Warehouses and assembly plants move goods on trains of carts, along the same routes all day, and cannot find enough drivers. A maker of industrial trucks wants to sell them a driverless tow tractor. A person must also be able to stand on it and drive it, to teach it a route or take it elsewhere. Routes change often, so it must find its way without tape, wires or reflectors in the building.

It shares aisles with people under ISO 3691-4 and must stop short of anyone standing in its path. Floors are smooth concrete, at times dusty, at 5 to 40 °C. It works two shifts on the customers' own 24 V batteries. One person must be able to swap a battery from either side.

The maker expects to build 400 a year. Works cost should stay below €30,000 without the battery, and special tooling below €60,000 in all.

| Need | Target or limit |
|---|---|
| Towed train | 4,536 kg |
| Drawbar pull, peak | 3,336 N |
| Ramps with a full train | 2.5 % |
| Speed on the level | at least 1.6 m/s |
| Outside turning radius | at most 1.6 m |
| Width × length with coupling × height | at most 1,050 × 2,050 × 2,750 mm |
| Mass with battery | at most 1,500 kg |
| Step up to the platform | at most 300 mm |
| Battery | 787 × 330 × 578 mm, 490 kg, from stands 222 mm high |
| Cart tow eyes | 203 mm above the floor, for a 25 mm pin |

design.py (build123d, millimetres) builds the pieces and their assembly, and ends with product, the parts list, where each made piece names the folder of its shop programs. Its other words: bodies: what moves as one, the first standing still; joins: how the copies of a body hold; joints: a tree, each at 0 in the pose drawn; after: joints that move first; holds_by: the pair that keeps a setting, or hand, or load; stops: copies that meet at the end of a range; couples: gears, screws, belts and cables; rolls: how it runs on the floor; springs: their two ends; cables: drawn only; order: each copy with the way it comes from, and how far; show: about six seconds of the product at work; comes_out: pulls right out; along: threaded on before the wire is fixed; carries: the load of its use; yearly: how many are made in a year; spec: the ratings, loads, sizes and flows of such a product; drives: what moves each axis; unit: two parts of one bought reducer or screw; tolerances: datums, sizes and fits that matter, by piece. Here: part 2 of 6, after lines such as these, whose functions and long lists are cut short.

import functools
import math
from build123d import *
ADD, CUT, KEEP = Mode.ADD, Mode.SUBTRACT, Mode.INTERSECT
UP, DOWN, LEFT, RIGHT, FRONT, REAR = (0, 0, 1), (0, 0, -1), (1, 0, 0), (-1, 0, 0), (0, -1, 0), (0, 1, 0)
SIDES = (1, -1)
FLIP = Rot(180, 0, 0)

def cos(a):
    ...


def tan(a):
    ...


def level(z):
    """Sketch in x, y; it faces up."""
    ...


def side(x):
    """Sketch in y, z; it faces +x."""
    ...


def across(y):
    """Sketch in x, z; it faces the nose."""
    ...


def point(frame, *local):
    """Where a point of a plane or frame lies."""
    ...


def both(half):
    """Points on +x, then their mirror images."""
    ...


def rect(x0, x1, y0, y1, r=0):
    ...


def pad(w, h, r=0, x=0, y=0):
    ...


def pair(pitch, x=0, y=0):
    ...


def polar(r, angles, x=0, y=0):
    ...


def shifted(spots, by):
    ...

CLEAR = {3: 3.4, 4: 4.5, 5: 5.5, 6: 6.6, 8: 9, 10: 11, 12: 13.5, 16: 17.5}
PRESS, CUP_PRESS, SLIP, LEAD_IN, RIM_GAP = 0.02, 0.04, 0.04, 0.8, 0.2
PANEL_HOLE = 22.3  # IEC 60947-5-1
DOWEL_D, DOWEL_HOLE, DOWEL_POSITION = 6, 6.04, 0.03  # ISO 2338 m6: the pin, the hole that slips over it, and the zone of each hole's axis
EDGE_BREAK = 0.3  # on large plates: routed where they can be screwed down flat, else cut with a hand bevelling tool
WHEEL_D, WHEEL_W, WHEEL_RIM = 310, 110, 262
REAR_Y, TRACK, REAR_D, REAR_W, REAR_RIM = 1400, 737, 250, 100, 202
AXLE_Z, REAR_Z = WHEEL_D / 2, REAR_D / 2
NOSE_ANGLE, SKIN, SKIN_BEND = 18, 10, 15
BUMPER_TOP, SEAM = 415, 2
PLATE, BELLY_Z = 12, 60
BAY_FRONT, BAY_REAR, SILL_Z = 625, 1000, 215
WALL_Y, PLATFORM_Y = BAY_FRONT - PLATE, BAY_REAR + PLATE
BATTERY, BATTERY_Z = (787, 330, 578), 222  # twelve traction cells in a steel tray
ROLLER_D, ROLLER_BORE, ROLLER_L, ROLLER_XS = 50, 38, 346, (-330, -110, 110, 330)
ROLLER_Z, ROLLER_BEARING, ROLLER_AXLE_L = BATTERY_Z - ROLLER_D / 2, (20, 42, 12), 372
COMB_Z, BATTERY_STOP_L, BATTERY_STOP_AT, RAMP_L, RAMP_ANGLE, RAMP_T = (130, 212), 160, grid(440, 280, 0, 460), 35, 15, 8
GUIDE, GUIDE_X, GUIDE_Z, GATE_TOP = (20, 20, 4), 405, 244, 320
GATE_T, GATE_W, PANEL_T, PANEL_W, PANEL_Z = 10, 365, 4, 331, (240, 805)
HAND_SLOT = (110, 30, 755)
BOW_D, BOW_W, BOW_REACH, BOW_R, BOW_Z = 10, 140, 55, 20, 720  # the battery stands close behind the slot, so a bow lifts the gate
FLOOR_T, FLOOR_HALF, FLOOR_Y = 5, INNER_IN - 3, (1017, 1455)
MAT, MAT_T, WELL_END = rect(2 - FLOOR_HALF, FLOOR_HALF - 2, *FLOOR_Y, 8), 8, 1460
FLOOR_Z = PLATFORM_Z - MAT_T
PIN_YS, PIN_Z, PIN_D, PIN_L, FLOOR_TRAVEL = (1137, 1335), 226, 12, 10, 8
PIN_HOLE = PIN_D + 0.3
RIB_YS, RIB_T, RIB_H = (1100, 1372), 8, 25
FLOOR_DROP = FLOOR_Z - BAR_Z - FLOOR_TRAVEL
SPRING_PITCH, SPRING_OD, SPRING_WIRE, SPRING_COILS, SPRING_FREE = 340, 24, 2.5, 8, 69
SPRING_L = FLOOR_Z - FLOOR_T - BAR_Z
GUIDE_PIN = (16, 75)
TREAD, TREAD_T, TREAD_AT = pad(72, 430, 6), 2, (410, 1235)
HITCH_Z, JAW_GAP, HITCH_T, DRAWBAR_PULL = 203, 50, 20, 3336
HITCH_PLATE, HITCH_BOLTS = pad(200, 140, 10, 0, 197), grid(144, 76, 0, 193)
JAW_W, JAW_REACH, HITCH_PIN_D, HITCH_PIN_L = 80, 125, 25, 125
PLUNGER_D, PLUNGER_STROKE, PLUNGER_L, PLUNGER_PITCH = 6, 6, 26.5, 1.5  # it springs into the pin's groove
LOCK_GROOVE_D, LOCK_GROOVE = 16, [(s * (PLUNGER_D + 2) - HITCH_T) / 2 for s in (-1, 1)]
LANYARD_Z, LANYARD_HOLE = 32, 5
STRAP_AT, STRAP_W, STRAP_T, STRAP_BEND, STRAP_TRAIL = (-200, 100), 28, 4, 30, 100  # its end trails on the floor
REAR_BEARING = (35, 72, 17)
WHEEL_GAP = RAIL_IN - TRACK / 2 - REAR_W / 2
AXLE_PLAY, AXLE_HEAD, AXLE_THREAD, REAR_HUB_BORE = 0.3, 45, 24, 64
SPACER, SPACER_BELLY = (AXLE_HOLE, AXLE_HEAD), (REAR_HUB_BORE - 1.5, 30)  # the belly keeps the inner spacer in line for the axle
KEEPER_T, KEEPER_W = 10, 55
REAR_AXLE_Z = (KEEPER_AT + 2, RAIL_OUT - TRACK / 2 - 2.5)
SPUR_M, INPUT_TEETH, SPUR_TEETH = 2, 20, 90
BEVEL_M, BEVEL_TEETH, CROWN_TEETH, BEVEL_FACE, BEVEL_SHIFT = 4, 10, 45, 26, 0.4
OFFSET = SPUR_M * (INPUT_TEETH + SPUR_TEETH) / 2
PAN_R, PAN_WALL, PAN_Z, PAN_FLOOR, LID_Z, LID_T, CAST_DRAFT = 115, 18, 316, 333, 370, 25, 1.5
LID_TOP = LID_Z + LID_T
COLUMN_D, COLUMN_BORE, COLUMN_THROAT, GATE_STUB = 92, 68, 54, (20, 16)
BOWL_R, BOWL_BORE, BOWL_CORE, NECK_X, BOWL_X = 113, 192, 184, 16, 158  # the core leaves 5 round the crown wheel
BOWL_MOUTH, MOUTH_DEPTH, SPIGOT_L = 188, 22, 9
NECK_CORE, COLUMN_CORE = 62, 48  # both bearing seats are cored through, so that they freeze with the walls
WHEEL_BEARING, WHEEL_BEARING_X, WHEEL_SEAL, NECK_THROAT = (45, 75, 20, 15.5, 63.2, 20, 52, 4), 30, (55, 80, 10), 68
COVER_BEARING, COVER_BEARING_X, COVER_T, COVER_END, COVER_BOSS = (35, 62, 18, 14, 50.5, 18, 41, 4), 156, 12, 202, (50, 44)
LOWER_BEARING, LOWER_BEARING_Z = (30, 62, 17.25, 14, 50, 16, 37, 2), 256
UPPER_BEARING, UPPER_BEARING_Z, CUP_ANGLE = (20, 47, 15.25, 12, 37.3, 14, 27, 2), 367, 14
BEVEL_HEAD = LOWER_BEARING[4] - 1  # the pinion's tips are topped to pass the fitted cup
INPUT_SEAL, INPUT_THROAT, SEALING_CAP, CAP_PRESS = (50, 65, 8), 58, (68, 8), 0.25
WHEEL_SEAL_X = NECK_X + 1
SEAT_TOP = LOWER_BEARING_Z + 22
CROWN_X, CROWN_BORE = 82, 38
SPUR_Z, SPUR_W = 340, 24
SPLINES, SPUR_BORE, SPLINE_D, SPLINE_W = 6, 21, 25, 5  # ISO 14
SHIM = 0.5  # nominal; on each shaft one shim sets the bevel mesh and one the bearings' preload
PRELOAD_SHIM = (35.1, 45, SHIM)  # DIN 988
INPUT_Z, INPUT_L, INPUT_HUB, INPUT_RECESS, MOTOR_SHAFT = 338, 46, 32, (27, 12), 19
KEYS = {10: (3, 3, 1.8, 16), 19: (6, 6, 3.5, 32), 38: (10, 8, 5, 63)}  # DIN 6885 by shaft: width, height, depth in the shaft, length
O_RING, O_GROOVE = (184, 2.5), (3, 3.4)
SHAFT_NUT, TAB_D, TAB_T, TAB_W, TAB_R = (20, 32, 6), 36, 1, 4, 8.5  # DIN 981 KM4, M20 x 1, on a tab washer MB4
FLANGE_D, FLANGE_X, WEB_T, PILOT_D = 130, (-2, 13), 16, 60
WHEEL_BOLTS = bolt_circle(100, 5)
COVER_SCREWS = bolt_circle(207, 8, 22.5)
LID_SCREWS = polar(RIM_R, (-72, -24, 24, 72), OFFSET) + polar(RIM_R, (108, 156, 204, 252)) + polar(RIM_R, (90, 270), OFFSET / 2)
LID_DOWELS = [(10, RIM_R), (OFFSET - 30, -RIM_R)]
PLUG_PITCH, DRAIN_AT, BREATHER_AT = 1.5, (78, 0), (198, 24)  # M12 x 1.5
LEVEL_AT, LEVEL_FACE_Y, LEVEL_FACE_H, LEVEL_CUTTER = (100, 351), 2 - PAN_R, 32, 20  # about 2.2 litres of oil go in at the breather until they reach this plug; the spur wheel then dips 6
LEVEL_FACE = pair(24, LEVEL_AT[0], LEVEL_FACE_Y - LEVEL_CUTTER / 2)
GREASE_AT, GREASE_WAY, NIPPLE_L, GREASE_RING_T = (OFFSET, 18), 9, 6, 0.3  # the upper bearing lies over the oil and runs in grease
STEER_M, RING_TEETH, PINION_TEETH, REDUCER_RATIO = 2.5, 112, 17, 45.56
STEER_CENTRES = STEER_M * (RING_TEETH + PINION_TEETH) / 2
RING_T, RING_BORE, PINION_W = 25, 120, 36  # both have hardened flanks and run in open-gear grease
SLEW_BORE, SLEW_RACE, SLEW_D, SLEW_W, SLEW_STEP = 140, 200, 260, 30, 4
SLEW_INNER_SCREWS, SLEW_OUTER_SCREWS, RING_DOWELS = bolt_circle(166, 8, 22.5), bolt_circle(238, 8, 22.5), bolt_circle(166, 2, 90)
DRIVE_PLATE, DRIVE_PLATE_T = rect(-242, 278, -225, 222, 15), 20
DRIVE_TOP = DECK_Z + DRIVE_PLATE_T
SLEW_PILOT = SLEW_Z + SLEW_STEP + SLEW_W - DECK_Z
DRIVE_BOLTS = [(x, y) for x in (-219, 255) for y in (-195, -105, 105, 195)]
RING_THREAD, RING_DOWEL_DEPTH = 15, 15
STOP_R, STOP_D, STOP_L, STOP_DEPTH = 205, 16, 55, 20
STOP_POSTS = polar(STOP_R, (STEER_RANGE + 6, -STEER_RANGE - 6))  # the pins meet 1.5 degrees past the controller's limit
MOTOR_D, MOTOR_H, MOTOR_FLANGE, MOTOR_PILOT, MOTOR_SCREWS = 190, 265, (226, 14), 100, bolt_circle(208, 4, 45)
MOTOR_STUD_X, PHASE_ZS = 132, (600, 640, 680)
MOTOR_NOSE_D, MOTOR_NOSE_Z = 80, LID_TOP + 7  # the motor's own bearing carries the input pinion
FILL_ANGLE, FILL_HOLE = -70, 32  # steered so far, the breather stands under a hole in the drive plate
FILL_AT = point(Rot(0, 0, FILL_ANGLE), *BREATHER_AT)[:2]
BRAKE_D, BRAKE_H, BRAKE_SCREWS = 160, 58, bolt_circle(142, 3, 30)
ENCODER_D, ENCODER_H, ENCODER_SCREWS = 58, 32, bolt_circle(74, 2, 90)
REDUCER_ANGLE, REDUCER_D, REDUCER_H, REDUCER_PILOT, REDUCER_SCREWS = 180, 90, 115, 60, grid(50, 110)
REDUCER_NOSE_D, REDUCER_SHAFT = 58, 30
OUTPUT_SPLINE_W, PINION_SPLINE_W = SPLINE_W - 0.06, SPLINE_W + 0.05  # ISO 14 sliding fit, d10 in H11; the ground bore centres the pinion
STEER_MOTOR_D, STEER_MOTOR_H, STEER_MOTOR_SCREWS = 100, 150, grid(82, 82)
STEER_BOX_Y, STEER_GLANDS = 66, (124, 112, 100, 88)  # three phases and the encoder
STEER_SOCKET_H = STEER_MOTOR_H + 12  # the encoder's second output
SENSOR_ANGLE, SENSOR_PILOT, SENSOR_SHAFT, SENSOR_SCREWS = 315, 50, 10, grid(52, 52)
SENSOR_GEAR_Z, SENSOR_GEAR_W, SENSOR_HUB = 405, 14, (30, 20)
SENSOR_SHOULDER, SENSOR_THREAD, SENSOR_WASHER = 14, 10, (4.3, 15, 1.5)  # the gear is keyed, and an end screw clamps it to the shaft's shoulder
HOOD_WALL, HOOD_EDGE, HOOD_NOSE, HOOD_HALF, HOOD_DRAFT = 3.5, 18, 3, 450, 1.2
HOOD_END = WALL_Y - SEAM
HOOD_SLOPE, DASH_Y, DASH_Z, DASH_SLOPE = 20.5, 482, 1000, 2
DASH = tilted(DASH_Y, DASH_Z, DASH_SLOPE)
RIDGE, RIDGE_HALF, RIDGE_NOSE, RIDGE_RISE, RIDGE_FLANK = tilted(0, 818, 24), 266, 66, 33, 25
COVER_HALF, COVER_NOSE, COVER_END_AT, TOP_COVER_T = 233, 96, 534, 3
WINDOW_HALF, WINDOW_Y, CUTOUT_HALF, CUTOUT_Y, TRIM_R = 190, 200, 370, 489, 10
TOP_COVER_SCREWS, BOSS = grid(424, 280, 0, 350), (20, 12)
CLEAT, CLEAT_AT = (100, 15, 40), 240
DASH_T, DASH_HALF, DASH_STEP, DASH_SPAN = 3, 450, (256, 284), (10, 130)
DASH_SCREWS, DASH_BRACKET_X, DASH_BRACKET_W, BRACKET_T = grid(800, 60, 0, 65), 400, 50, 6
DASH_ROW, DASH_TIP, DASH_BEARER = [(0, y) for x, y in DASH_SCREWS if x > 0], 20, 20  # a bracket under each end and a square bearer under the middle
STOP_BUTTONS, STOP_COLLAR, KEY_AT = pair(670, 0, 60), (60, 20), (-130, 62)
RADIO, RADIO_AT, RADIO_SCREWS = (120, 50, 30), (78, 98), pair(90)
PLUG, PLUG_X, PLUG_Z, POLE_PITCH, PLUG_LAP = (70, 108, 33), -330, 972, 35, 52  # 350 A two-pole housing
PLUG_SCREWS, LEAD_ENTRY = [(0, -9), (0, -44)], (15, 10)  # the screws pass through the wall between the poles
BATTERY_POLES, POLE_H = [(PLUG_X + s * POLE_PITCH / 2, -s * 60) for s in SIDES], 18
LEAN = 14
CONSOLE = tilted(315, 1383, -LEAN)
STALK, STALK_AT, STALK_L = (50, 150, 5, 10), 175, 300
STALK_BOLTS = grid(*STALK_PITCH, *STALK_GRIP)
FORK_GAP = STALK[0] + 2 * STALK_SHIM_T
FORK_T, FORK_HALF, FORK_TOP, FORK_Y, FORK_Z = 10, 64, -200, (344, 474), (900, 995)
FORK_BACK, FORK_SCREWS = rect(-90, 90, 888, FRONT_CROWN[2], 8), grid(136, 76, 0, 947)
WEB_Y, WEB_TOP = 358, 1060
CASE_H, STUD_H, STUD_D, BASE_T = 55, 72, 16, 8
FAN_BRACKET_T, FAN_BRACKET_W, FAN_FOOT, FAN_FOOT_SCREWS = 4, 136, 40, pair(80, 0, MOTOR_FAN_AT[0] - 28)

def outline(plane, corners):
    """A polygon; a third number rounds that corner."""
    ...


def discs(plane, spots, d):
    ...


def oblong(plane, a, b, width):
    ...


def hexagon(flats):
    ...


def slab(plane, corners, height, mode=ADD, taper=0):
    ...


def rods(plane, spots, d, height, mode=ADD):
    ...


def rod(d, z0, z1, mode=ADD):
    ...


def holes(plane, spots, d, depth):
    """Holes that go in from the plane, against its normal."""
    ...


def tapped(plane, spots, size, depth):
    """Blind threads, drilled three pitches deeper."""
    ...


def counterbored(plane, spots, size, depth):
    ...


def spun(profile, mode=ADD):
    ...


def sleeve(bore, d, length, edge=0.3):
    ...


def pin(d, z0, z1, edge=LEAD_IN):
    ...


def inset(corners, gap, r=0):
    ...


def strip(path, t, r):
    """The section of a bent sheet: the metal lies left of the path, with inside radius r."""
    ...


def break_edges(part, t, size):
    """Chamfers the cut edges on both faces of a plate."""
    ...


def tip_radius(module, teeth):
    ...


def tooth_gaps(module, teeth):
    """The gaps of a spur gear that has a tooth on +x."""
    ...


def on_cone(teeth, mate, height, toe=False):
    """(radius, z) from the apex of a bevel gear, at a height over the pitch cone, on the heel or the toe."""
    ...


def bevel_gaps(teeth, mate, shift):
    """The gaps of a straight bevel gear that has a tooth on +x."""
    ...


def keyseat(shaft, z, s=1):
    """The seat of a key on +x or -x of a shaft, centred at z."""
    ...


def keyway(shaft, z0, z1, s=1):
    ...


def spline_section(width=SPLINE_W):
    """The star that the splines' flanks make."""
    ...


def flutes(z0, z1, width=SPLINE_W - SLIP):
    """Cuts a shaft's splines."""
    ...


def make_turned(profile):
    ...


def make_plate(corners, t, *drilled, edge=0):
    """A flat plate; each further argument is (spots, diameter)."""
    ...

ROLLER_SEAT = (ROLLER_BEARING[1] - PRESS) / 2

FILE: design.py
ROLLER = [(ROLLER_BORE / 2, ROLLER_BEARING[2]), (ROLLER_SEAT, ROLLER_BEARING[2]), (ROLLER_SEAT, 0, LEAD_IN), (ROLLER_D / 2, 0),
          (ROLLER_D / 2, ROLLER_L), (ROLLER_SEAT, ROLLER_L, LEAD_IN), (ROLLER_SEAT, ROLLER_L - ROLLER_BEARING[2]), (ROLLER_BORE / 2, ROLLER_L - ROLLER_BEARING[2])]


def make_roller():
    return make_turned(ROLLER)


def make_roller_axle():
    with BuildPart() as part:
        rod(ROLLER_BEARING[0] - SLIP, 0, ROLLER_AXLE_L)
    return part.part


def make_gate(edge=EDGE_BREAK):
    return make_plate(rect(-GATE_W / 2, GATE_W / 2, COMB_Z[1], GATE_TOP, 2), GATE_T, edge=edge)


def make_side_panel(edge=EDGE_BREAK):
    with BuildPart() as part:
        slab(level(0), rect(-PANEL_W / 2, PANEL_W / 2, *PANEL_Z, 12), PANEL_T)
        extrude(oblong(level(0), *pair(HAND_SLOT[0] - HAND_SLOT[1], 0, HAND_SLOT[2]), HAND_SLOT[1]), PANEL_T, mode=CUT)
        break_edges(part, PANEL_T, edge)
    return part.part


def make_gate_handle():
    with BuildPart() as part:
        with BuildLine(Plane.XZ) as path:
            FilletPolyline(*both([(BOW_W / 2, 0), (BOW_W / 2, BOW_REACH)]), radius=BOW_R)
        sweep(discs(level(0), [(BOW_W / 2, 0)], BOW_D), path.line)
    return part.part


def make_battery():
    w, d, h = BATTERY
    cells = [(x * 127, y * 120) for x in (-2.5, -1.5, -0.5, 0.5, 1.5, 2.5) for y in SIDES]
    with BuildPart() as part:
        slab(level(0), pad(w, d, 8), h)
        slab(level(h), pad(w - 12, d - 12, 4), -20, CUT)
        rods(level(h - 20), cells, 34, 16)  # vent caps
        for x, y in cells[:-2]:
            slab(level(h - 20), pad(100, 22, 10, x + 64, y / 4), 10)  # cell links
        rods(level(h - 20), BATTERY_POLES, 24, 20 + POLE_H)
    return part.part


# ================================================================ platform, rear wheels and hitch
def make_floor_plate(edge=EDGE_BREAK):
    front, rear = FLOOR_Y
    path = [(FLOOR_HALF, -FLOOR_DROP), (FLOOR_HALF, 0), (-FLOOR_HALF, 0), (-FLOOR_HALF, -FLOOR_DROP)]
    eye, play = PIN_Z - FLOOR_Z, (PIN_HOLE - PIN_D) / 2
    with BuildPart() as part:
        slab(across(rear), strip(path, FLOOR_T, FLOOR_T), rear - front)
        break_edges(part, FLOOR_T, edge)
        for y in PIN_YS:
            extrude(oblong(side(-FLOOR_HALF), (y, eye + play), (y, eye + FLOOR_TRAVEL + 1), PIN_HOLE), 2 * FLOOR_HALF, mode=CUT)
    return part.part


def make_floor_rib(edge=EDGE_BREAK):
    half = FLOOR_HALF - FLOOR_T
    return make_plate(both([(half, -RIB_H), (half, -FLOOR_T - 1), (half - FLOOR_T - 1, 0)]), RIB_T, edge=edge)


def make_spring_guide():
    with BuildPart() as part:
        rod(GUIDE_PIN[0], 0, GUIDE_PIN[1])
    return part.part


def make_floor_spring():
    with BuildPart() as part:
        rod(SPRING_OD, 0, SPRING_L)
        rod(SPRING_OD - 2 * SPRING_WIRE, 0, SPRING_L, CUT)
    return part.part


def make_mat():
    return make_plate(MAT, MAT_T)


def make_step_tread():
    return make_plate(TREAD, TREAD_T)


def make_shoulder_screw():
    with BuildPart() as part:
        spun([(0, -16), (5, -16, 0.6), (5, 0), (PIN_D / 2, 0), (PIN_D / 2, PIN_L), (9, PIN_L), (9, PIN_L + 9, LEAD_IN), (0, PIN_L + 9)])
        slab(level(PIN_L + 9), hexagon(6), -4, CUT)
    return part.part


def tyre_seat(rim, w):
    """The rim, which is blasted and primed before its tyre is cast on."""
    return [(rim / 2, -w / 2, 0.5), (rim / 2, w / 2, 0.5)]


REAR_SEAT = (REAR_BEARING[1] - PRESS) / 2
REAR_RECESS = [(50, REAR_W / 2), (53, 8, 4), (85, 8, 4), (88, REAR_W / 2)]  # as cast
REAR_HALF = [(REAR_HUB_BORE / 2, REAR_W / 2 - REAR_BEARING[2]), (REAR_SEAT, REAR_W / 2 - REAR_BEARING[2]), (REAR_SEAT, REAR_W / 2, 1)]
REAR_HUB = [(r, -z, *c) for r, z, *c in REAR_HALF] + tyre_seat(REAR_RIM, REAR_W) + REAR_HALF[::-1]


def make_rear_hub():
    with BuildPart() as part:
        spun(REAR_HUB)
        for s in SIDES:
            revolve(outline(Plane.XZ, [(r, s * z, *c) for r, z, *c in REAR_RECESS]), Axis.Z, mode=CUT)
    return part.part


def tyre(d, w, rim):
    with BuildPart() as part:
        revolve(outline(Plane.XZ, [(rim / 2, 2 - w / 2), (d / 2, 3 - w / 2, 6), (d / 2, w / 2 - 3, 6), (rim / 2, w / 2 - 2)]), Axis.Z)
    return part.part


def make_drive_tyre():
    return tyre(WHEEL_D, WHEEL_W, WHEEL_RIM)


def make_rear_tyre():
    return tyre(REAR_D, REAR_W, REAR_RIM)


REAR_JOURNAL = (REAR_BEARING[0] - PRESS) / 2
REAR_AXLE = [(0, REAR_AXLE_Z[0]), (REAR_JOURNAL, REAR_AXLE_Z[0], 1.5), (REAR_JOURNAL, REAR_W / 2), *pin(AXLE_HEAD, REAR_W / 2, REAR_AXLE_Z[1])[1:]]
OUTER_SPACER, SPACER_TUBE = sleeve(*SPACER, WHEEL_GAP), sleeve(*SPACER, REAR_W - 2 * REAR_BEARING[2], LEAD_IN)
BELLY_ENDS = [REAR_W / 2 - REAR_BEARING[2] - s * SPACER_BELLY[1] / 2 for s in SIDES]
INNER_SPACER = [*SPACER_TUBE[:2], (SPACER[1] / 2, BELLY_ENDS[0]), *[(SPACER_BELLY[0] / 2, z, LEAD_IN) for z in BELLY_ENDS],
                (SPACER[1] / 2, BELLY_ENDS[1]), *SPACER_TUBE[2:]]


def make_rear_axle():
    with BuildPart() as part:
        spun(REAR_AXLE)
        tapped(Plane(Pos(0, 0, REAR_AXLE_Z[0]) * FLIP), [(0, 0)], 12, AXLE_THREAD)
    return part.part


def make_outer_spacer():
    return make_turned(OUTER_SPACER)


def make_inner_spacer():
    return make_turned(INNER_SPACER)


def make_keeper():
    return make_plate(pad(KEEPER_W, KEEPER_W, 10), KEEPER_T, ([(0, 0)], CLEAR[12]))


def make_hitch_plate():
    return make_plate(HITCH_PLATE, HITCH_T, (HITCH_BOLTS, CLEAR[16]))


def make_lower_jaw():
    return make_plate(both([(JAW_W / 2, 0), (JAW_W / 2, JAW_REACH + JAW_W / 2, 35)]), HITCH_T, ([(0, JAW_REACH)], HITCH_PIN_D + 0.5))


def make_upper_jaw():
    with BuildPart() as part:
        add(make_lower_jaw())
        holes(side(JAW_W / 2), [(JAW_REACH, HITCH_T / 2)], 12, JAW_W / 2)
    return part.part


HITCH_PIN = [(0, -HITCH_PIN_L), (HITCH_PIN_D / 2, -HITCH_PIN_L, 4), (HITCH_PIN_D / 2, 0), (19, 0, 1), (19, 45, 4), (0, 45)]


def make_hitch_pin():
    with BuildPart() as part:
        spun(HITCH_PIN)
        holes(side(HITCH_PIN_D), [(0, LANYARD_Z)], LANYARD_HOLE, 2 * HITCH_PIN_D)
        revolve(outline(Plane.XZ, rect(LOCK_GROOVE_D / 2, HITCH_PIN_D, *LOCK_GROOVE)), Axis.Z, mode=CUT)
    return part.part


def make_plunger_body():
    with BuildPart() as part:
        rod(12, 0, PLUNGER_L)
        slab(level(PLUNGER_L), hexagon(14), 5)
        rod(PLUNGER_D + 0.06, 0, PLUNGER_L + 5, CUT)
        rod(9, 8, 11 + PLUNGER_STROKE, CUT)
    return part.part


def make_plunger():
    r, tip, knob = PLUNGER_D / 2, 1 - PLUNGER_STROKE, PLUNGER_L + 5
    return make_turned([(0, tip), (r, tip, 0.5), (r, 8), (4.4, 8), (4.4, 11), (r, 11), (r, knob), (6, knob), (6, knob + 8), (10, knob + 12), (10, knob + 18, 2), (0, knob + 18)])


def make_static_strap():
    path = [(0, STRAP_AT[1] + 16), (0, 0), (STRAP_T + STRAP_BEND + STRAP_TRAIL, 0)]
    with BuildPart() as part:
        slab(side(-STRAP_W / 2), strip(path, STRAP_T, STRAP_BEND), STRAP_W)
        holes(across(0), [(0, STRAP_AT[1])], CLEAR[8], STRAP_T)
    return part.part


# ================================================================ traction gearbox
def about_axle(profile, mode=ADD):
    """Revolves (x, radius) about the wheel's axis."""
    revolve(outline(Plane.XZ, [(x, AXLE_Z - r, *c) for x, r, *c in profile]), Axis((0, 0, AXLE_Z), LEFT), mode=mode)


def housing_body(stock=0):
    """The outside of the casting: pan, column and bowl, parted at y = 0."""
    rise, r = 2 * PAN_R * tan(CAST_DRAFT), COLUMN_D / 2
    column = [(0, AXLE_Z + 60), (r, AXLE_Z + 60), (r, PAN_Z + 2.5, 10), (r + 12, PAN_Z + 2.5), (r + 12, PAN_FLOOR), (0, PAN_FLOOR)]
    with BuildPart() as body:
        extrude(oblong(level(PAN_Z), (0, 0), (OFFSET, 0), 2 * PAN_R), LID_Z + stock - PAN_Z)
        slab(side(-PAN_R), both([(0, PAN_Z + 0.5), (2 * PAN_R, PAN_Z + 0.5 + rise), (2 * PAN_R, PAN_Z - 1)]), OFFSET + 2 * PAN_R, CUT)
        revolve(outline(Plane.XZ, [(OFFSET + r, *rest) for r, *rest in column]), Axis((OFFSET, 0, 0), UP))
        about_axle([(NECK_X - stock, 0), (NECK_X - stock, 50), (56, 50, 6), (63, BOWL_R, 8), (BOWL_X + stock, BOWL_R), (BOWL_X + stock, 0)])
    return body.part


def housing_room(past=1):
    """The cored room, which runs past all three openings."""
    with BuildPart() as room:
        extrude(oblong(level(PAN_FLOOR), (0, 0), (OFFSET, 0), 2 * (PAN_R - PAN_WALL)), LID_Z + past - PAN_FLOOR)
        fillet(room.edges().group_by(Axis.Z)[0], 4)
        rods(level(SEAT_TOP), [(OFFSET, 0)], COLUMN_BORE, PAN_FLOOR - SEAT_TOP)
        fillet(room.edges().group_by(Axis.Z)[0], 2.5)
        about_axle([(NECK_X - past, 0), (NECK_X - past, NECK_CORE / 2), (72, NECK_CORE / 2), (72, 45), (78, BOWL_BORE / 2, 8),
                    (BOWL_X - MOUTH_DEPTH, BOWL_BORE / 2), (BOWL_X - SPIGOT_L - 3, BOWL_CORE / 2), (BOWL_X + past, BOWL_CORE / 2), (BOWL_X + past, 0)])
        rods(level(AXLE_Z), [(OFFSET, 0)], COLUMN_CORE, SEAT_TOP - AXLE_Z)
    return room.part


def make_gear_housing():
    seat, shoulder, mouth = (WHEEL_BEARING[1] - CUP_PRESS) / 2, WHEEL_BEARING_X + WHEEL_BEARING[2], BOWL_MOUTH / 2
    seal, step = WHEEL_SEAL[1] / 2, WHEEL_SEAL_X + WHEEL_SEAL[2]
    with BuildPart() as part:
        add(housing_body())
        slab(level(AXLE_Z - BOWL_R), rect(OFFSET - GATE_STUB[0] / 2, OFFSET + GATE_STUB[0] / 2, 0.5, GATE_STUB[1]), 3)  # the gate, milled flat
        add(housing_room(), mode=CUT)
        about_axle([(NECK_X, 0), (NECK_X, seal + LEAD_IN), (NECK_X + LEAD_IN, seal), (step, seal), (step, seat + LEAD_IN), (step + LEAD_IN, seat),
                    (shoulder, seat), (shoulder, NECK_THROAT / 2), (80, NECK_THROAT / 2), (80, 0)], CUT)
        about_axle([(BOWL_X - MOUTH_DEPTH, 0), (BOWL_X - MOUTH_DEPTH, mouth), (BOWL_X - LEAD_IN, mouth), (BOWL_X, mouth + LEAD_IN), (BOWL_X, 0)], CUT)
        holes(level(SEAT_TOP), [(OFFSET, 0)], LOWER_BEARING[1] - CUP_PRESS, SEAT_TOP - LOWER_BEARING_Z)
        holes(level(SEAT_TOP), [(OFFSET, 0)], COLUMN_THROAT, 40)
        tapped(level(LID_Z), LID_SCREWS, 8, 18)
        holes(level(LID_Z), LID_DOWELS, DOWEL_D, 12)
        tapped(side(BOWL_X), shifted(COVER_SCREWS, (0, AXLE_Z)), 8, 16)
        extrude(oblong(level(LID_Z), *LEVEL_FACE, LEVEL_CUTTER), -LEVEL_FACE_H, mode=CUT)
        holes(across(-PAN_R), [LEVEL_AT], 12, PAN_WALL)
    return part.part


def bearing_pocket(x, d, mouth, floor):
    """A seat with its lead-in, between two heights."""
    section = [(x, mouth), (x + d / 2 + LEAD_IN, mouth), (x + d / 2, mouth + math.copysign(LEAD_IN, floor - mouth)), (x + d / 2, floor), (x, floor)]
    revolve(outline(Plane.XZ, section), Axis((x, 0, 0), UP), mode=CUT)


def cage_room(bearing):
    return bearing[-1]


def distance_ring(bearing):
    """It bears on a cone's small end, and keeps the next shim or washer out of the cage's room."""
    bore, _, width, _, _, cone, shoulder, room = bearing
    return sleeve(bore + 0.1, shoulder, width - cone + room)


LOWER_RING, UPPER_RING = distance_ring(LOWER_BEARING), distance_ring(UPPER_BEARING)
COVER_RING_FOOT = 2  # it spans the crown wheel's bore and keyways
COVER_RING = [*sleeve(*PRELOAD_SHIM[:2], COVER_RING_FOOT)[:3], (distance_ring(COVER_BEARING)[1][0], COVER_RING_FOOT),
              *[(r, COVER_RING_FOOT + z, edge) for r, z, edge in distance_ring(COVER_BEARING)[2:]]]
LOWER_RING_Z, COVER_RING_X = LOWER_BEARING_Z - cage_room(LOWER_BEARING), COVER_BEARING_X - cage_room(COVER_BEARING) - COVER_RING_FOOT
UPPER_CUP_Z = UPPER_BEARING_Z + UPPER_BEARING[2]
NUT_Z = UPPER_CUP_Z + cage_room(UPPER_BEARING)


def make_lower_distance_ring():
    return make_turned(LOWER_RING)


def make_upper_distance_ring():
    return make_turned(UPPER_RING)


def make_cover_distance_ring():
    return make_turned(COVER_RING)


UPPER_POCKET = UPPER_CUP_Z - LID_Z
UPPER_RELIEF = (TAB_D + 5, NUT_Z + TAB_T + SHAFT_NUT[2] + 1 - LID_Z)


def make_gearbox_lid():
    top = level(LID_T)
    with BuildPart() as part:
        extrude(oblong(level(0), (0, 0), (OFFSET, 0), 2 * PAN_R), LID_T)
        rod(INPUT_THROAT, 0, LID_T, CUT)
        bearing_pocket(0, INPUT_SEAL[1], LID_T, LID_T - INPUT_SEAL[2])
        bearing_pocket(OFFSET, UPPER_BEARING[1] - CUP_PRESS, 0, UPPER_POCKET)
        rods(level(0), [(OFFSET, 0)], *UPPER_RELIEF, CUT)
        counterbored(top, LID_SCREWS, 8, LID_T)
        holes(top, LID_DOWELS, DOWEL_HOLE, LID_T)
        holes(top, [BREATHER_AT], 12, LID_T)
        holes(across(-PAN_R), [GREASE_AT], GREASE_WAY, PAN_R - SHAFT_NUT[1] / 2)
        holes(across(-PAN_R), [GREASE_AT], 10, NIPPLE_L + 3)  # M10 x 1
        # the holes over the oil are blind
        tapped(top, SLEW_INNER_SCREWS, 10, RING_THREAD)
        holes(top, RING_DOWELS, DOWEL_D, RING_DOWEL_DEPTH + 2)
        holes(top, [(STOP_R, 0)], STOP_D - PRESS, STOP_DEPTH)
    return part.part


COVER_X, CAP_X = BOWL_X - SPIGOT_L, COVER_END - SEALING_CAP[1]
COVER_SPIGOT, COVER_SEAT = BOWL_MOUTH / 2 - SLIP, (COVER_BEARING[1] - CUP_PRESS) / 2
SIDE_COVER = [(27, COVER_X), (COVER_SPIGOT, COVER_X, LEAD_IN), (COVER_SPIGOT, BOWL_X), (BOWL_R, BOWL_X, 0.5), (BOWL_R, BOWL_X + COVER_T, 1),
              (COVER_BOSS[0], BOWL_X + COVER_T), (COVER_BOSS[1], COVER_END), (SEALING_CAP[0] / 2, COVER_END, LEAD_IN), (SEALING_CAP[0] / 2, CAP_X),
              (COVER_SEAT, CAP_X, LEAD_IN), (COVER_SEAT, COVER_BEARING_X), (27, COVER_BEARING_X)]


def make_side_cover():
    face, groove = level(BOWL_X + COVER_T), COVER_X + O_GROOVE[0]
    with BuildPart() as part:
        spun(SIDE_COVER)
        revolve(outline(Plane.XZ, rect(O_RING[0] / 2, BOWL_R, groove, groove + O_GROOVE[1])), Axis.Z, mode=CUT)
        holes(face, COVER_SCREWS, CLEAR[8], COVER_T)
        holes(face, [DRAIN_AT], 12, COVER_T + SPIGOT_L)
    return part.part

SHAFT_END = COVER_BEARING_X + COVER_BEARING[2]
CROWN_SEAT = (CROWN_X - SHIM, COVER_RING_X - 3 * SHIM)
CROWN_KEY_X = sum(CROWN_SEAT) / 2
WEB_X = FLANGE_X[0] - WEB_T
WHEEL_SHAFT = [(0, WEB_X), (PILOT_D / 2 - SLIP, WEB_X, 1), (PILOT_D / 2 - SLIP, FLANGE_X[0]), (FLANGE_D / 2, FLANGE_X[0], 1), (FLANGE_D / 2, FLANGE_X[1], 1),
               (WHEEL_SEAL[0] / 2, FLANGE_X[1]), (WHEEL_SEAL[0] / 2, WHEEL_BEARING_X, 1),
               ((WHEEL_BEARING[0] + PRESS) / 2, WHEEL_BEARING_X), ((WHEEL_BEARING[0] + PRESS) / 2, 52), (22, 54), (22, CROWN_SEAT[0]),
               ((CROWN_BORE - PRESS) / 2, CROWN_SEAT[0]), ((CROWN_BORE - PRESS) / 2, CROWN_SEAT[1], 0.5),
               ((COVER_BEARING[0] + PRESS) / 2, CROWN_SEAT[1]), ((COVER_BEARING[0] + PRESS) / 2, SHAFT_END - 0.5, 1), (0, SHAFT_END - 0.5)]


def make_wheel_shaft():
    with BuildPart() as part:
        spun(WHEEL_SHAFT)
        for s in SIDES:
            keyseat(CROWN_BORE, CROWN_KEY_X, s)
        holes(level(FLANGE_X[1]), WHEEL_BOLTS, 12, FLANGE_X[1] - FLANGE_X[0])
        tapped(level(SHAFT_END - 0.5), [(0, 0)], 12, 24)
    return part.part


SHAFT_WASHER, PINION_WASHER = ([(CLEAR[m] / 2, 0), (d / 2, 0, 0.3), (d / 2, t, 0.3), (CLEAR[m] / 2, t)] for m, d, t in ((12, 43, 8), (6, 26, 4)))
BEVEL_SPACER = sleeve(31, 38, SPUR_Z - LOWER_BEARING_Z - LOWER_BEARING[2])


def make_shaft_washer():
    return make_turned(SHAFT_WASHER)


def make_pinion_washer():
    return make_turned(PINION_WASHER)


def make_bevel_spacer():
    return make_turned(BEVEL_SPACER)


HUB_PAD, HUB_LIP = FLANGE_D / 2 + 2, WHEEL_RIM / 2 - 13
DRIVE_HUB = [(PILOT_D / 2, WEB_X, 1), (HUB_PAD, WEB_X), (HUB_LIP, -WHEEL_W / 2), *tyre_seat(WHEEL_RIM, WHEEL_W),
             (HUB_LIP, WHEEL_W / 2), (HUB_PAD, FLANGE_X[0]), (PILOT_D / 2, FLANGE_X[0], 1)]
DRIVE_RECESSES = [[(HUB_PAD, x), (HUB_PAD + 2, x - s), (HUB_LIP - 2, x - s, 6), (HUB_LIP, s * WHEEL_W / 2)] for s, x in zip(SIDES, (FLANGE_X[0], WEB_X))]  # as cast


def make_drive_hub():
    with BuildPart() as part:
        spun(DRIVE_HUB)
        for recess in DRIVE_RECESSES:
            revolve(outline(Plane.XZ, recess), Axis.Z, mode=CUT)
        holes(level(FLANGE_X[0]), WHEEL_BOLTS, CLEAR[12], WEB_T)
    return part.part


def make_crown_wheel():
    tip, root = BEVEL_M * (1 - BEVEL_SHIFT), -BEVEL_M * 3
    rim = [on_cone(CROWN_TEETH, BEVEL_TEETH, h, toe) for h, toe in ((root, True), (tip, True), (tip, False), (root, False))]
    front, back, hub = CROWN_X - OFFSET, COVER_X - 3 - OFFSET, COVER_RING_X - SHIM - OFFSET
    with BuildPart() as part:
        spun([(CROWN_BORE / 2, front, 1), (32, front), (32, rim[0][1]), *rim, (rim[3][0], back), (26, back), (26, hub, 0.5), (CROWN_BORE / 2, hub)])
        add(bevel_gaps(CROWN_TEETH, BEVEL_TEETH, -BEVEL_SHIFT), mode=CUT)
        for s in SIDES:
            keyway(CROWN_BORE, front, hub, s)
    return part.part


BEVEL_THREAD = (NUT_Z - 2, NUT_Z + TAB_T + SHAFT_NUT[2])


def make_bevel_pinion():
    tip = BEVEL_M * (1 + BEVEL_SHIFT)
    toe, heel, back = on_cone(BEVEL_TEETH, CROWN_TEETH, tip, True), on_cone(BEVEL_TEETH, CROWN_TEETH, tip), on_cone(BEVEL_TEETH, CROWN_TEETH, -1)
    spline_start, spline_end = SPUR_Z - 4, UPPER_BEARING_Z - 3 * SHIM
    steps = [(LOWER_BEARING[0] + PRESS, LOWER_RING_Z - SHIM, spline_start), (SPLINE_D, spline_start, spline_end),
             (UPPER_BEARING[0] + PRESS, spline_end, BEVEL_THREAD[0]), (SHAFT_NUT[0], *BEVEL_THREAD)]
    shank = [p for d, z0, z1 in steps for p in ((d / 2, z0 - AXLE_Z), (d / 2, z1 - AXLE_Z, LEAD_IN))]
    with BuildPart() as part:
        spun([(0, toe[1]), toe, heel, back, (back[0], shank[0][1]), *shank, (0, shank[-1][1])])
        rod(BEVEL_HEAD, 0, LID_TOP, KEEP)
        add(bevel_gaps(BEVEL_TEETH, CROWN_TEETH, BEVEL_SHIFT), mode=CUT)
        flutes(spline_start - AXLE_Z, spline_end - AXLE_Z)
        slab(level(BEVEL_THREAD[0] - AXLE_Z), rect(TAB_R - 0.2, SPLINE_D, -TAB_W / 2, TAB_W / 2), 2 * SHAFT_NUT[2], CUT)
    return part.part


SPUR_HUB = UPPER_BEARING_Z - GREASE_RING_T - SHIM - SPUR_Z
SPUR_BLANK = [(SPUR_BORE / 2, 0, 0.5), (tip_radius(SPUR_M, SPUR_TEETH), 0, 0.5), (tip_radius(SPUR_M, SPUR_TEETH), SPUR_W, 0.5),
              (28, SPUR_W), (15, SPUR_HUB), (SPUR_BORE / 2, SPUR_HUB)]


def make_spur_wheel():
    with BuildPart() as part:
        spun(SPUR_BLANK)
        extrude(tooth_gaps(SPUR_M, SPUR_TEETH), SPUR_W, mode=CUT)
        slab(level(0), spline_section(), SPUR_HUB, CUT)
    return part.part


INPUT_W = LID_Z - INPUT_Z
INPUT_BLANK = [(MOTOR_SHAFT / 2, INPUT_RECESS[1]), (INPUT_RECESS[0] / 2, INPUT_RECESS[1]), (INPUT_RECESS[0] / 2, 0, 0.5),
               (tip_radius(SPUR_M, INPUT_TEETH), 0, 1), (tip_radius(SPUR_M, INPUT_TEETH), INPUT_W, 0.5),
               (INPUT_HUB / 2, INPUT_W), (INPUT_HUB / 2, INPUT_L, 1), (MOTOR_SHAFT / 2, INPUT_L, 1)]


def make_input_pinion():
    with BuildPart() as part:
        spun(INPUT_BLANK)
        extrude(tooth_gaps(SPUR_M, INPUT_TEETH), INPUT_W, mode=CUT)
        keyway(MOTOR_SHAFT, 0, INPUT_L)
    return part.part


def make_key(shaft):
    w, h, depth, length = KEYS[shaft]
    with BuildPart() as part:
        extrude(oblong(side(shaft / 2 - depth), (0, (w - length) / 2), (0, (length - w) / 2), w), h)
        chamfer(part.faces().sort_by(Axis.X)[-1].edges(), w / 20)
    return part.part


def make_screw_plug(height):
    with BuildPart() as part:
        rod(12, -14, 0)
        slab(level(0), hexagon(17), height)
    return part.part


def make_grease_nipple():
    with BuildPart() as part:
        spun([(0, -NIPPLE_L), (5, -NIPPLE_L, 0.6), (5, 3), (2.4, 5), (2.4, 7), (3.25, 8), (2.2, 11), (0, 11)])
        slab(level(0), hexagon(11), 3)
    return part.part


def make_grease_ring():
    bore, d, width, cup, *_ = UPPER_BEARING
    r, t = d / 2 - 0.7, GREASE_RING_T
    return make_turned([(bore / 2 + 0.05, -t), (r, -t), (r, width - cup - 0.05), (r - t, width - cup - 0.05), (r - t, 0), (bore / 2 + 0.05, 0)])


# ================================================================ steering
RING_BLANK = [(RING_BORE / 2, 0, 1), (tip_radius(STEER_M, RING_TEETH), 0, 0.5), (tip_radius(STEER_M, RING_TEETH), RING_T, 0.5),
              ((SLEW_BORE - SLIP) / 2, RING_T), ((SLEW_BORE - SLIP) / 2, RING_T + 5, LEAD_IN), (RING_BORE / 2, RING_T + 5, 1)]
PINION_BLANK = sleeve(SPUR_BORE, 2 * tip_radius(STEER_M, PINION_TEETH), PINION_W, LEAD_IN)
SENSOR_BLANK = [(SENSOR_SHAFT / 2, 0), (tip_radius(STEER_M, PINION_TEETH), 0, 0.5), (tip_radius(STEER_M, PINION_TEETH), SENSOR_GEAR_W, 0.5),
                (SENSOR_HUB[0] / 2, SENSOR_GEAR_W), (SENSOR_HUB[0] / 2, SENSOR_HUB[1], 0.5), (SENSOR_SHAFT / 2, SENSOR_HUB[1], 0.5)]
SENSOR_KEY_Z, SHAFT_FLAT = SENSOR_GEAR_Z + SENSOR_HUB[1] / 2, SENSOR_SHAFT / 2 - 1


def make_ring_gear():
    with BuildPart() as part:
        spun(RING_BLANK)
        holes(level(RING_T), SLEW_INNER_SCREWS, CLEAR[10], RING_T)
        holes(level(RING_T), RING_DOWELS, DOWEL_HOLE, RING_T)
        extrude(tooth_gaps(STEER_M, RING_TEETH), RING_T, mode=CUT)
    return part.part


def make_steering_pinion():
    with BuildPart() as part:
        spun(PINION_BLANK)
        extrude(tooth_gaps(STEER_M, PINION_TEETH), PINION_W, mode=CUT)
        slab(level(0), spline_section(PINION_SPLINE_W), PINION_W, CUT)
    return part.part


def make_sensor_gear():
    with BuildPart() as part:
        spun(SENSOR_BLANK)
        extrude(tooth_gaps(STEER_M, PINION_TEETH), SENSOR_GEAR_W, mode=CUT)
        keyway(SENSOR_SHAFT, 0, SENSOR_HUB[1])
    return part.part


REDUCER_AT, SENSOR_AT = polar(STEER_CENTRES, (REDUCER_ANGLE, SENSOR_ANGLE))
REDUCER_SEAT, SENSOR_SEAT = Pos(*REDUCER_AT) * Rot(0, 0, REDUCER_ANGLE), Pos(*SENSOR_AT) * Rot(0, 0, SENSOR_ANGLE)
REDUCER_TAPS, SENSOR_TAPS = ([point(seat, *p)[:2] for p in spots] for seat, spots in ((REDUCER_SEAT, REDUCER_SCREWS), (SENSOR_SEAT, SENSOR_SCREWS)))
PILOTS = [((0, 0), MOTOR_PILOT), (REDUCER_AT, REDUCER_PILOT), (SENSOR_AT, SENSOR_PILOT)]


def make_drive_plate():
    top, t = level(DRIVE_PLATE_T), DRIVE_PLATE_T
    with BuildPart() as part:
        slab(level(0), DRIVE_PLATE, t)
        for spot, d in PILOTS:
            holes(top, [spot], d, t)
        chamfer([e for w in part.faces().sort_by(Axis.Z)[-1].inner_wires() for e in w.edges()], LEAD_IN)
        rod(SLEW_D + 0.1, 0, SLEW_PILOT, CUT)
        counterbored(top, SLEW_OUTER_SCREWS, 10, t)
        holes(top, DRIVE_BOLTS, CLEAR[12], t)
        holes(top, MOTOR_SCREWS + REDUCER_TAPS, 8, t)
        holes(top, SENSOR_TAPS, 5, t)
        holes(top, STOP_POSTS, STOP_D - PRESS, t)
        holes(top, [(STOP_R, 0)], 12, t)  # M12 x 1
        holes(top, [FILL_AT], FILL_HOLE, t)
        holes(top, FAN_FOOT_SCREWS, 6, t)
    return part.part


def make_slewing_inner():
    with BuildPart() as part:
        spun(sleeve(SLEW_BORE, SLEW_RACE - 0.1, SLEW_W, 1))
        counterbored(level(SLEW_W), SLEW_INNER_SCREWS, 10, SLEW_W)
    return part.part


def make_slewing_outer():
    with BuildPart() as part:
        spun(sleeve(SLEW_RACE, SLEW_D, SLEW_W, 0.5))
        holes(level(SLEW_W), SLEW_OUTER_SCREWS, 10, SLEW_W)
    return part.part


def fin_gaps(z, d, count):
    with BuildSketch(level(z)) as sketch:
        with PolarLocations(d / 2, count, 180 / count):
            Rectangle(d / 14, d / 28)
    return sketch.sketch


def make_traction_motor():
    studs, nose = [(0, z - DRIVE_TOP) for z in PHASE_ZS], MOTOR_NOSE_Z - DRIVE_TOP
    with BuildPart() as part:
        spun([(15.05, nose), (MOTOR_NOSE_D / 2, nose, 2), (MOTOR_NOSE_D / 2, -6), ((MOTOR_PILOT - SLIP) / 2, -6, LEAD_IN), ((MOTOR_PILOT - SLIP) / 2, 0),
              (MOTOR_FLANGE[0] / 2, 0), (MOTOR_FLANGE[0] / 2, MOTOR_FLANGE[1], 1),
              (MOTOR_D / 2, MOTOR_FLANGE[1]), (MOTOR_D / 2, MOTOR_H, 3), (15.05, MOTOR_H), (15.05, MOTOR_H - 40), (56, MOTOR_H - 40), (56, 40), (15.05, 40)])
        extrude(fin_gaps(35, MOTOR_D, 32), MOTOR_H - 65, mode=CUT)
        slab(side(80), pad(44, 130, 6, *studs[1]), 38)
        rods(side(118), studs, STUD_D, MOTOR_STUD_X - 118)
        holes(level(MOTOR_FLANGE[1]), MOTOR_SCREWS, CLEAR[8], MOTOR_FLANGE[1])
        holes(level(MOTOR_H), BRAKE_SCREWS, 8, 18)
    return part.part


MOTOR_KEY_Z, BRAKE_KEY_Z, BRAKE_HUB = INPUT_Z + (INPUT_RECESS[1] + INPUT_L) / 2, MOTOR_H + 18, (2, 34)
ROTOR_END, END_THREAD = INPUT_Z + INPUT_RECESS[1] + 0.5 - DRIVE_TOP, 16


def make_traction_rotor():
    shoulder, end = INPUT_Z + INPUT_L - DRIVE_TOP, ROTOR_END
    with BuildPart() as part:
        spun(pin(MOTOR_SHAFT - SLIP, end, 0))
        spun(pin(INPUT_SEAL[0], shoulder, MOTOR_NOSE_Z - 1 - DRIVE_TOP, 2))
        rod(6, end, end + END_THREAD, CUT)
        rod(30, shoulder, MOTOR_H)
        rod(110, 40.1, MOTOR_H - 40.1)
        rod(MOTOR_SHAFT - SLIP, MOTOR_H, MOTOR_H + BRAKE_H - 5)
        rod(10, MOTOR_H, MOTOR_H + BRAKE_H + ENCODER_H - 8)
        keyseat(MOTOR_SHAFT, MOTOR_KEY_Z - DRIVE_TOP)
        keyseat(MOTOR_SHAFT, BRAKE_KEY_Z)
        slab(level(MOTOR_H + BRAKE_H), rect(SHAFT_FLAT, 6, -5, 5), ENCODER_H, CUT)
    return part.part


def make_brake():
    with BuildPart() as part:
        spun([(22, 0), (BRAKE_D / 2, 0), (BRAKE_D / 2, 8), (BRAKE_D / 2 - 3, 8), (BRAKE_D / 2 - 3, 20), (BRAKE_D / 2, 20), (BRAKE_D / 2, BRAKE_H, 2),
              (22, BRAKE_H), (22, 18.1), (63, 18.1), (63, 7.9), (22, 7.9)])
        holes(level(BRAKE_H), BRAKE_SCREWS, CLEAR[8], BRAKE_H)
        holes(level(BRAKE_H), ENCODER_SCREWS, 4, 10)
    return part.part


def make_brake_disc():
    with BuildPart() as part:
        rod(40, *BRAKE_HUB)
        rod(122, 8, 18)
        rod(MOTOR_SHAFT, *BRAKE_HUB, CUT)
        keyway(MOTOR_SHAFT, *BRAKE_HUB)
    return part.part


def make_motor_encoder():
    with BuildPart() as part:
        spun(pin(ENCODER_D, 0, ENCODER_H))
        extrude(oblong(level(0), *ENCODER_SCREWS, 14), 3)
        rods(side(-ENCODER_D / 2 - 14), [(0, ENCODER_H / 2)], 14, ENCODER_D + 28)
        rod(20.1, 0, ENCODER_H - 4, CUT)
        holes(level(3), ENCODER_SCREWS, CLEAR[4], 3)
    return part.part


def make_motor_encoder_hub():
    with BuildPart() as part:
        add(make_ring(SENSOR_SHAFT, 20, ENCODER_H - 4.1))
        slab(level(0), rect(SHAFT_FLAT, 6, -5, 5), ENCODER_H - 4.1)
    return part.part


PINION_Z = LID_TOP + RING_T + 3 - PINION_W
OUTPUT_END, OUTPUT_SHOULDER = PINION_Z + 0.5 - DRIVE_TOP, PINION_Z + PINION_W - DRIVE_TOP


def make_reducer():
    with BuildPart() as part:
        spun(pin(REDUCER_PILOT - SLIP, -15, 5))
        spun(pin(REDUCER_NOSE_D, OUTPUT_SHOULDER + 2, 0))
        slab(level(0), pad(80, 130, 12), 12)
        rod(REDUCER_D, 0, REDUCER_H)
        slab(level(REDUCER_H - 16), pad(STEER_MOTOR_D - 4, STEER_MOTOR_D - 4, 6), 16)
        rod(REDUCER_SHAFT + 0.1, OUTPUT_SHOULDER, 60, CUT)
        rod(24.1, 60, REDUCER_H, CUT)
        rod(60, REDUCER_H - 4, REDUCER_H, CUT)
        holes(level(12), REDUCER_SCREWS, CLEAR[8], 12)
        holes(level(REDUCER_H), STEER_MOTOR_SCREWS, 6, 16)
    return part.part


def make_reducer_output():
    with BuildPart() as part:
        spun(pin(SPLINE_D, OUTPUT_END, 0))
        flutes(OUTPUT_END, OUTPUT_SHOULDER, OUTPUT_SPLINE_W)
        rod(REDUCER_SHAFT, OUTPUT_SHOULDER, 59.5)
        rod(6, OUTPUT_END, OUTPUT_END + END_THREAD, CUT)
    return part.part


def make_reducer_input():
    with BuildPart() as part:
        rod(24, 60, REDUCER_H - 6)
        rod(14, REDUCER_H - 30, REDUCER_H, CUT)
        slab(level(REDUCER_H - 30), rect(0, 9.3, -2.5, 2.5), 30, CUT)
    return part.part


def make_steering_motor():
    with BuildPart() as part:
        spun(pin(STEER_MOTOR_D, 0, STEER_MOTOR_H, 2))
        extrude(fin_gaps(22, STEER_MOTOR_D, 24), STEER_MOTOR_H - 44, mode=CUT)
        slab(level(0), pad(STEER_MOTOR_D + 2, STEER_MOTOR_D + 2, 8), 10)
        spun(pin(60 - SLIP, -3, 5))
        slab(across(STEER_BOX_Y), rect(-18, 18, STEER_GLANDS[-1] - 10, STEER_GLANDS[0] + 10, 4), 26)
        rod(14, STEER_MOTOR_H, STEER_SOCKET_H)
        rod(14.1, -3, 125, CUT)
        rod(56, 20, 120, CUT)
        holes(level(10), STEER_MOTOR_SCREWS, CLEAR[6], 10)
    return part.part


def make_steering_rotor():
    with BuildPart() as part:
        spun(pin(14, -30, 124))
        rod(55, 20.1, 119.9)
        extrude(oblong(side(4), (0, -25), (0, -10), 5), 5)  # its key
    return part.part


def make_steering_encoder():
    with BuildPart() as part:
        spun(pin(SENSOR_PILOT - SLIP, -25, 5))
        slab(level(0), pad(64, 64, 5), 6)
        spun(pin(ENCODER_D, 1, 55))
        rod(14, 55, 68)
        rod(SENSOR_SHOULDER + 0.1, -25, 30, CUT)
        holes(level(6), SENSOR_SCREWS, CLEAR[5], 6)
    return part.part


SENSOR_END = SENSOR_GEAR_Z + 0.5 - DRIVE_TOP


def make_encoder_shaft():
    shoulder = SENSOR_GEAR_Z + SENSOR_HUB[1] - DRIVE_TOP
    with BuildPart() as part:
        spun(pin(SENSOR_SHAFT - PRESS, SENSOR_END, 0, 0.5))
        rod(SENSOR_SHOULDER, shoulder, 29.9)
        keyseat(SENSOR_SHAFT, SENSOR_KEY_Z - DRIVE_TOP)
        rod(4, SENSOR_END, SENSOR_END + SENSOR_THREAD, CUT)
    return part.part


def make_thin_nut():
    return make_plate(hexagon(17), 4, ([(0, 0)], 12))


def make_proximity_switch():
    with BuildPart() as part:
        rod(12, 0, 55)
        rod(10, 55, 68)
    return part.part


# ================================================================ hood and dash
@functools.cache
def hood_body(wall):
    """The hood's outside (wall 0) or inside, run on past its trimmed edges."""
    far, low = HOOD_END + 140, BUMPER_TOP - 100
    corner = HOOD_NOSE + HOOD_HALF * tan(NOSE_ANGLE)
    plan = both([(0, HOOD_NOSE), (HOOD_HALF, corner), (HOOD_HALF + (far - corner) * tan(HOOD_DRAFT), far)])
    profile = [(-50, low - 50), (far + 50, low - 50), (far + 50, DASH_Z + (far + 50 - DASH_Y) * tan(DASH_SLOPE)),
               (DASH_Y, DASH_Z), (-50, DASH_Z - (DASH_Y + 50) * tan(HOOD_SLOPE))]
    with BuildPart() as shell:
        slab(level(low), inset(plan, wall), DASH_Z)
        slab(side(-2 * HOOD_HALF), inset(profile, wall), 4 * HOOD_HALF, KEEP)
        fillet([e for e in shell.edges() if e.center().Z > low + 1 and e.center().Y < far - 10], HOOD_EDGE - wall)
    depth = 150
    crest = both([(0, RIDGE_NOSE), (RIDGE_HALF, RIDGE_NOSE + RIDGE_HALF * tan(NOSE_ANGLE)), (RIDGE_HALF, far)])
    with BuildPart() as ridge:
        slab(RIDGE.offset(-depth), inset(crest, wall / cos(RIDGE_FLANK) - depth * tan(RIDGE_FLANK)), depth - wall, taper=RIDGE_FLANK)
        split(bisect_by=DASH.offset(RIDGE_RISE - wall), keep=Keep.BOTTOM)
        fillet([e for e in ridge.edges() if RIDGE.to_local_coords(e.center()).Z > 1 - depth and e.center().Y < HOOD_END + 90], 10 - wall)
        slab(level(low), inset(plan, 25), DASH_Z, KEEP)
        add(shell.part)
        fillet([e for e in ridge.edges(Select.NEW) if e.center().Z > BUMPER_TOP and e.center().Y < far - 10], 3 + wall)
    return ridge.part


HOOD_WINDOW = both([(WINDOW_HALF, WINDOW_Y, TRIM_R), (WINDOW_HALF, CUTOUT_Y, TRIM_R), (CUTOUT_HALF, CUTOUT_Y, TRIM_R), (CUTOUT_HALF, BAY_FRONT)])


def make_hood():
    with BuildPart() as part:
        add(hood_body(0))
        add(hood_body(HOOD_WALL), mode=CUT)
        slab(level(BUMPER_TOP + RIM_GAP), rect(-2 * HOOD_HALF, 2 * HOOD_HALF, 0, HOOD_END), DASH_Z, KEEP)
        slab(level(BUMPER_TOP), HOOD_WINDOW, DASH_Z, CUT)
        holes(RIDGE.offset(1), TOP_COVER_SCREWS, CLEAR[5], HOOD_WALL + 2)
        holes(DASH.offset(1), DASH_SCREWS, CLEAR[6], HOOD_WALL + 2)
    return part.part


def make_hood_cleat():
    return make_plate(pad(CLEAT[2], CLEAT[1]), CLEAT[0])


def make_cover_boss():
    with BuildPart() as part:
        rod(BOSS[0], -BOSS[1], 0)
        rod(6, -BOSS[1], 0, CUT)  # for an M5 heat-set insert
    return part.part


def make_top_cover():
    slot, slot_front = FORK_GAP / 2 + FORK_T + SEAM, (FORK_Y[0] - SEAM) / RIDGE.y_dir.Y
    half = [(0, COVER_NOSE, 20), (COVER_HALF, COVER_NOSE + COVER_HALF * tan(NOSE_ANGLE), 12), (COVER_HALF, COVER_END_AT, 4), (slot, COVER_END_AT, 4), (slot, slot_front, 2)]
    return make_plate(both(half), TOP_COVER_T, (TOP_COVER_SCREWS, CLEAR[5]))


def make_dash(edge=EDGE_BREAK):
    path = both([(DASH_STEP[0], RIDGE_RISE), (DASH_STEP[1], 0), (DASH_HALF, 0)])
    top, through = level(RIDGE_RISE + DASH_T), RIDGE_RISE + DASH_T
    with BuildPart() as part:
        slab(across(DASH_SPAN[1]), strip(sorted(path), DASH_T, 3), DASH_SPAN[1] - DASH_SPAN[0])
        fillet([e for e in part.edges().filter_by(Axis.Z) if abs(e.center().X) > DASH_HALF - 1], 14)
        slab(level(0), pad(PLUG[0] + 4, 2 * PLUG[2] + 4, 2, PLUG_X, DASH_SPAN[1]), DASH_T, CUT)
        slab(level(RIDGE_RISE), pad(FORK_GAP + 2 * (FORK_T + SEAM), 16, 2, 0, DASH_SPAN[0]), DASH_T, CUT)
        break_edges(part, DASH_T, edge)
        holes(top, STOP_BUTTONS + [KEY_AT], PANEL_HOLE, through)
        holes(top, DASH_SCREWS + DASH_ROW, CLEAR[6], through)
        holes(top, shifted(RADIO_SCREWS, RADIO_AT), CLEAR[4], through)
        holes(top, [RADIO_AT], 18, through)
    return part.part


def make_panel_device(collar, height):
    """The body of a 22 mm panel device; the panel's face is at z = 0."""
    with BuildPart() as part:
        spun([(0, -42), (10, -42, 1), (10, -14), (11, -14), (11, 0), (collar / 2, 0), (collar / 2, 3, 1), (14, 4), (14, height, 1), (0, height)])
    return part.part


def make_stop_knob():
    with BuildPart() as part:
        revolve(outline(Plane.XZ, [(0, 0), (12, 0), (12, 10), (23, 12, 2), (23, 28, 8), (0, 31)]), Axis.Z)
    return part.part


def make_key_switch():
    with BuildPart() as part:
        add(make_panel_device(32, 10))
        slab(across(1), rect(-11, 11, 8, 36, 6), 2)
    return part.part


def make_panel_nut():
    return make_plate(hexagon(27), 5, ([(0, 0)], 22))


def make_radio():
    with BuildPart() as part:
        slab(level(0), pad(*RADIO[:2], 8), RADIO[2])
        fillet(part.edges().group_by(Axis.Z)[-1], 4)
        rod(14, -10, 0)
        rods(level(0), RADIO_SCREWS, 4, 10, CUT)
    return part.part


def make_battery_socket():
    with BuildPart() as part:
        slab(across(PLUG[1] / 2), rect(-PLUG[0] / 2, PLUG[0] / 2, 0, PLUG[2], 3), PLUG[1])
        slab(across(PLUG[1] / 2), pad(PLUG[0] - 8, PLUG[2] - 8, 0, 0, PLUG[2] / 2), PLUG_LAP, CUT)
        holes(level(PLUG[2]), PLUG_SCREWS, CLEAR[6], PLUG[2])
        holes(across(-PLUG[1] / 2), pair(POLE_PITCH, 0, PLUG[2] / 2), *LEAD_ENTRY)
    return part.part


def make_battery_plug():
    with BuildPart() as part:
        slab(across(PLUG[1] / 2), rect(-PLUG[0] / 2, PLUG[0] / 2, 0, PLUG[2], 3), PLUG_LAP - PLUG[1])
        slab(across(PLUG[1] / 2), pad(PLUG[0] - 8, PLUG[2] - 8, 0, 0, PLUG[2] / 2), PLUG_LAP)
        rods(across(1.5 * PLUG[1] - PLUG_LAP), pair(POLE_PITCH, 0, PLUG[2] / 2), *LEAD_ENTRY, CUT)
    return part.part


# ================================================================ stalk, console, handle and display
def make_fork_back():
    return make_plate(FORK_BACK, PLATE, (FORK_SCREWS, CLEAR[10]))


BEARER = DASH.offset(RIDGE_RISE - DASH_BEARER / 2)
BEARER_END = (WALL_Y - PLATE - BEARER.origin.Y) / cos(DASH_SLOPE)


def make_dash_bearer():
    half = DASH_BEARER / 2
    with BuildPart() as part:
        slab(side(-half), [(DASH_TIP, -half), (DASH_TIP, half), *[(BEARER_END + s * half * tan(DASH_SLOPE), s * half) for s in SIDES]], DASH_BEARER)
        holes(level(half), DASH_ROW, 6, DASH_BEARER)
    return part.part


def make_fork_cheek():
    front, rear = (point(CONSOLE, 0, STALK_AT + s * FORK_HALF, FORK_TOP)[1:] for s in (-1, 1))
    knees = [(y, top[1] - (top[0] - y) / tan(LEAN), 20) for y, top in zip(FORK_Y, (front, rear))]
    back = WALL_Y - PLATE
    corners = [(FORK_Y[0], FORK_Z[0], 10), (back, FORK_Z[0]), (back, FORK_Z[1]), (FORK_Y[1], FORK_Z[1], 15), knees[1], (*rear, 25), (*front, 25), knees[0]]
    return make_plate(corners, FORK_T, ([point(CONSOLE, 0, *p)[1:] for p in STALK_BOLTS], CLEAR[10]))


def make_fork_web():
    return make_plate(rect(-FORK_GAP / 2, FORK_GAP / 2, FORK_Z[0] + 10, WEB_TOP), BRACKET_T)
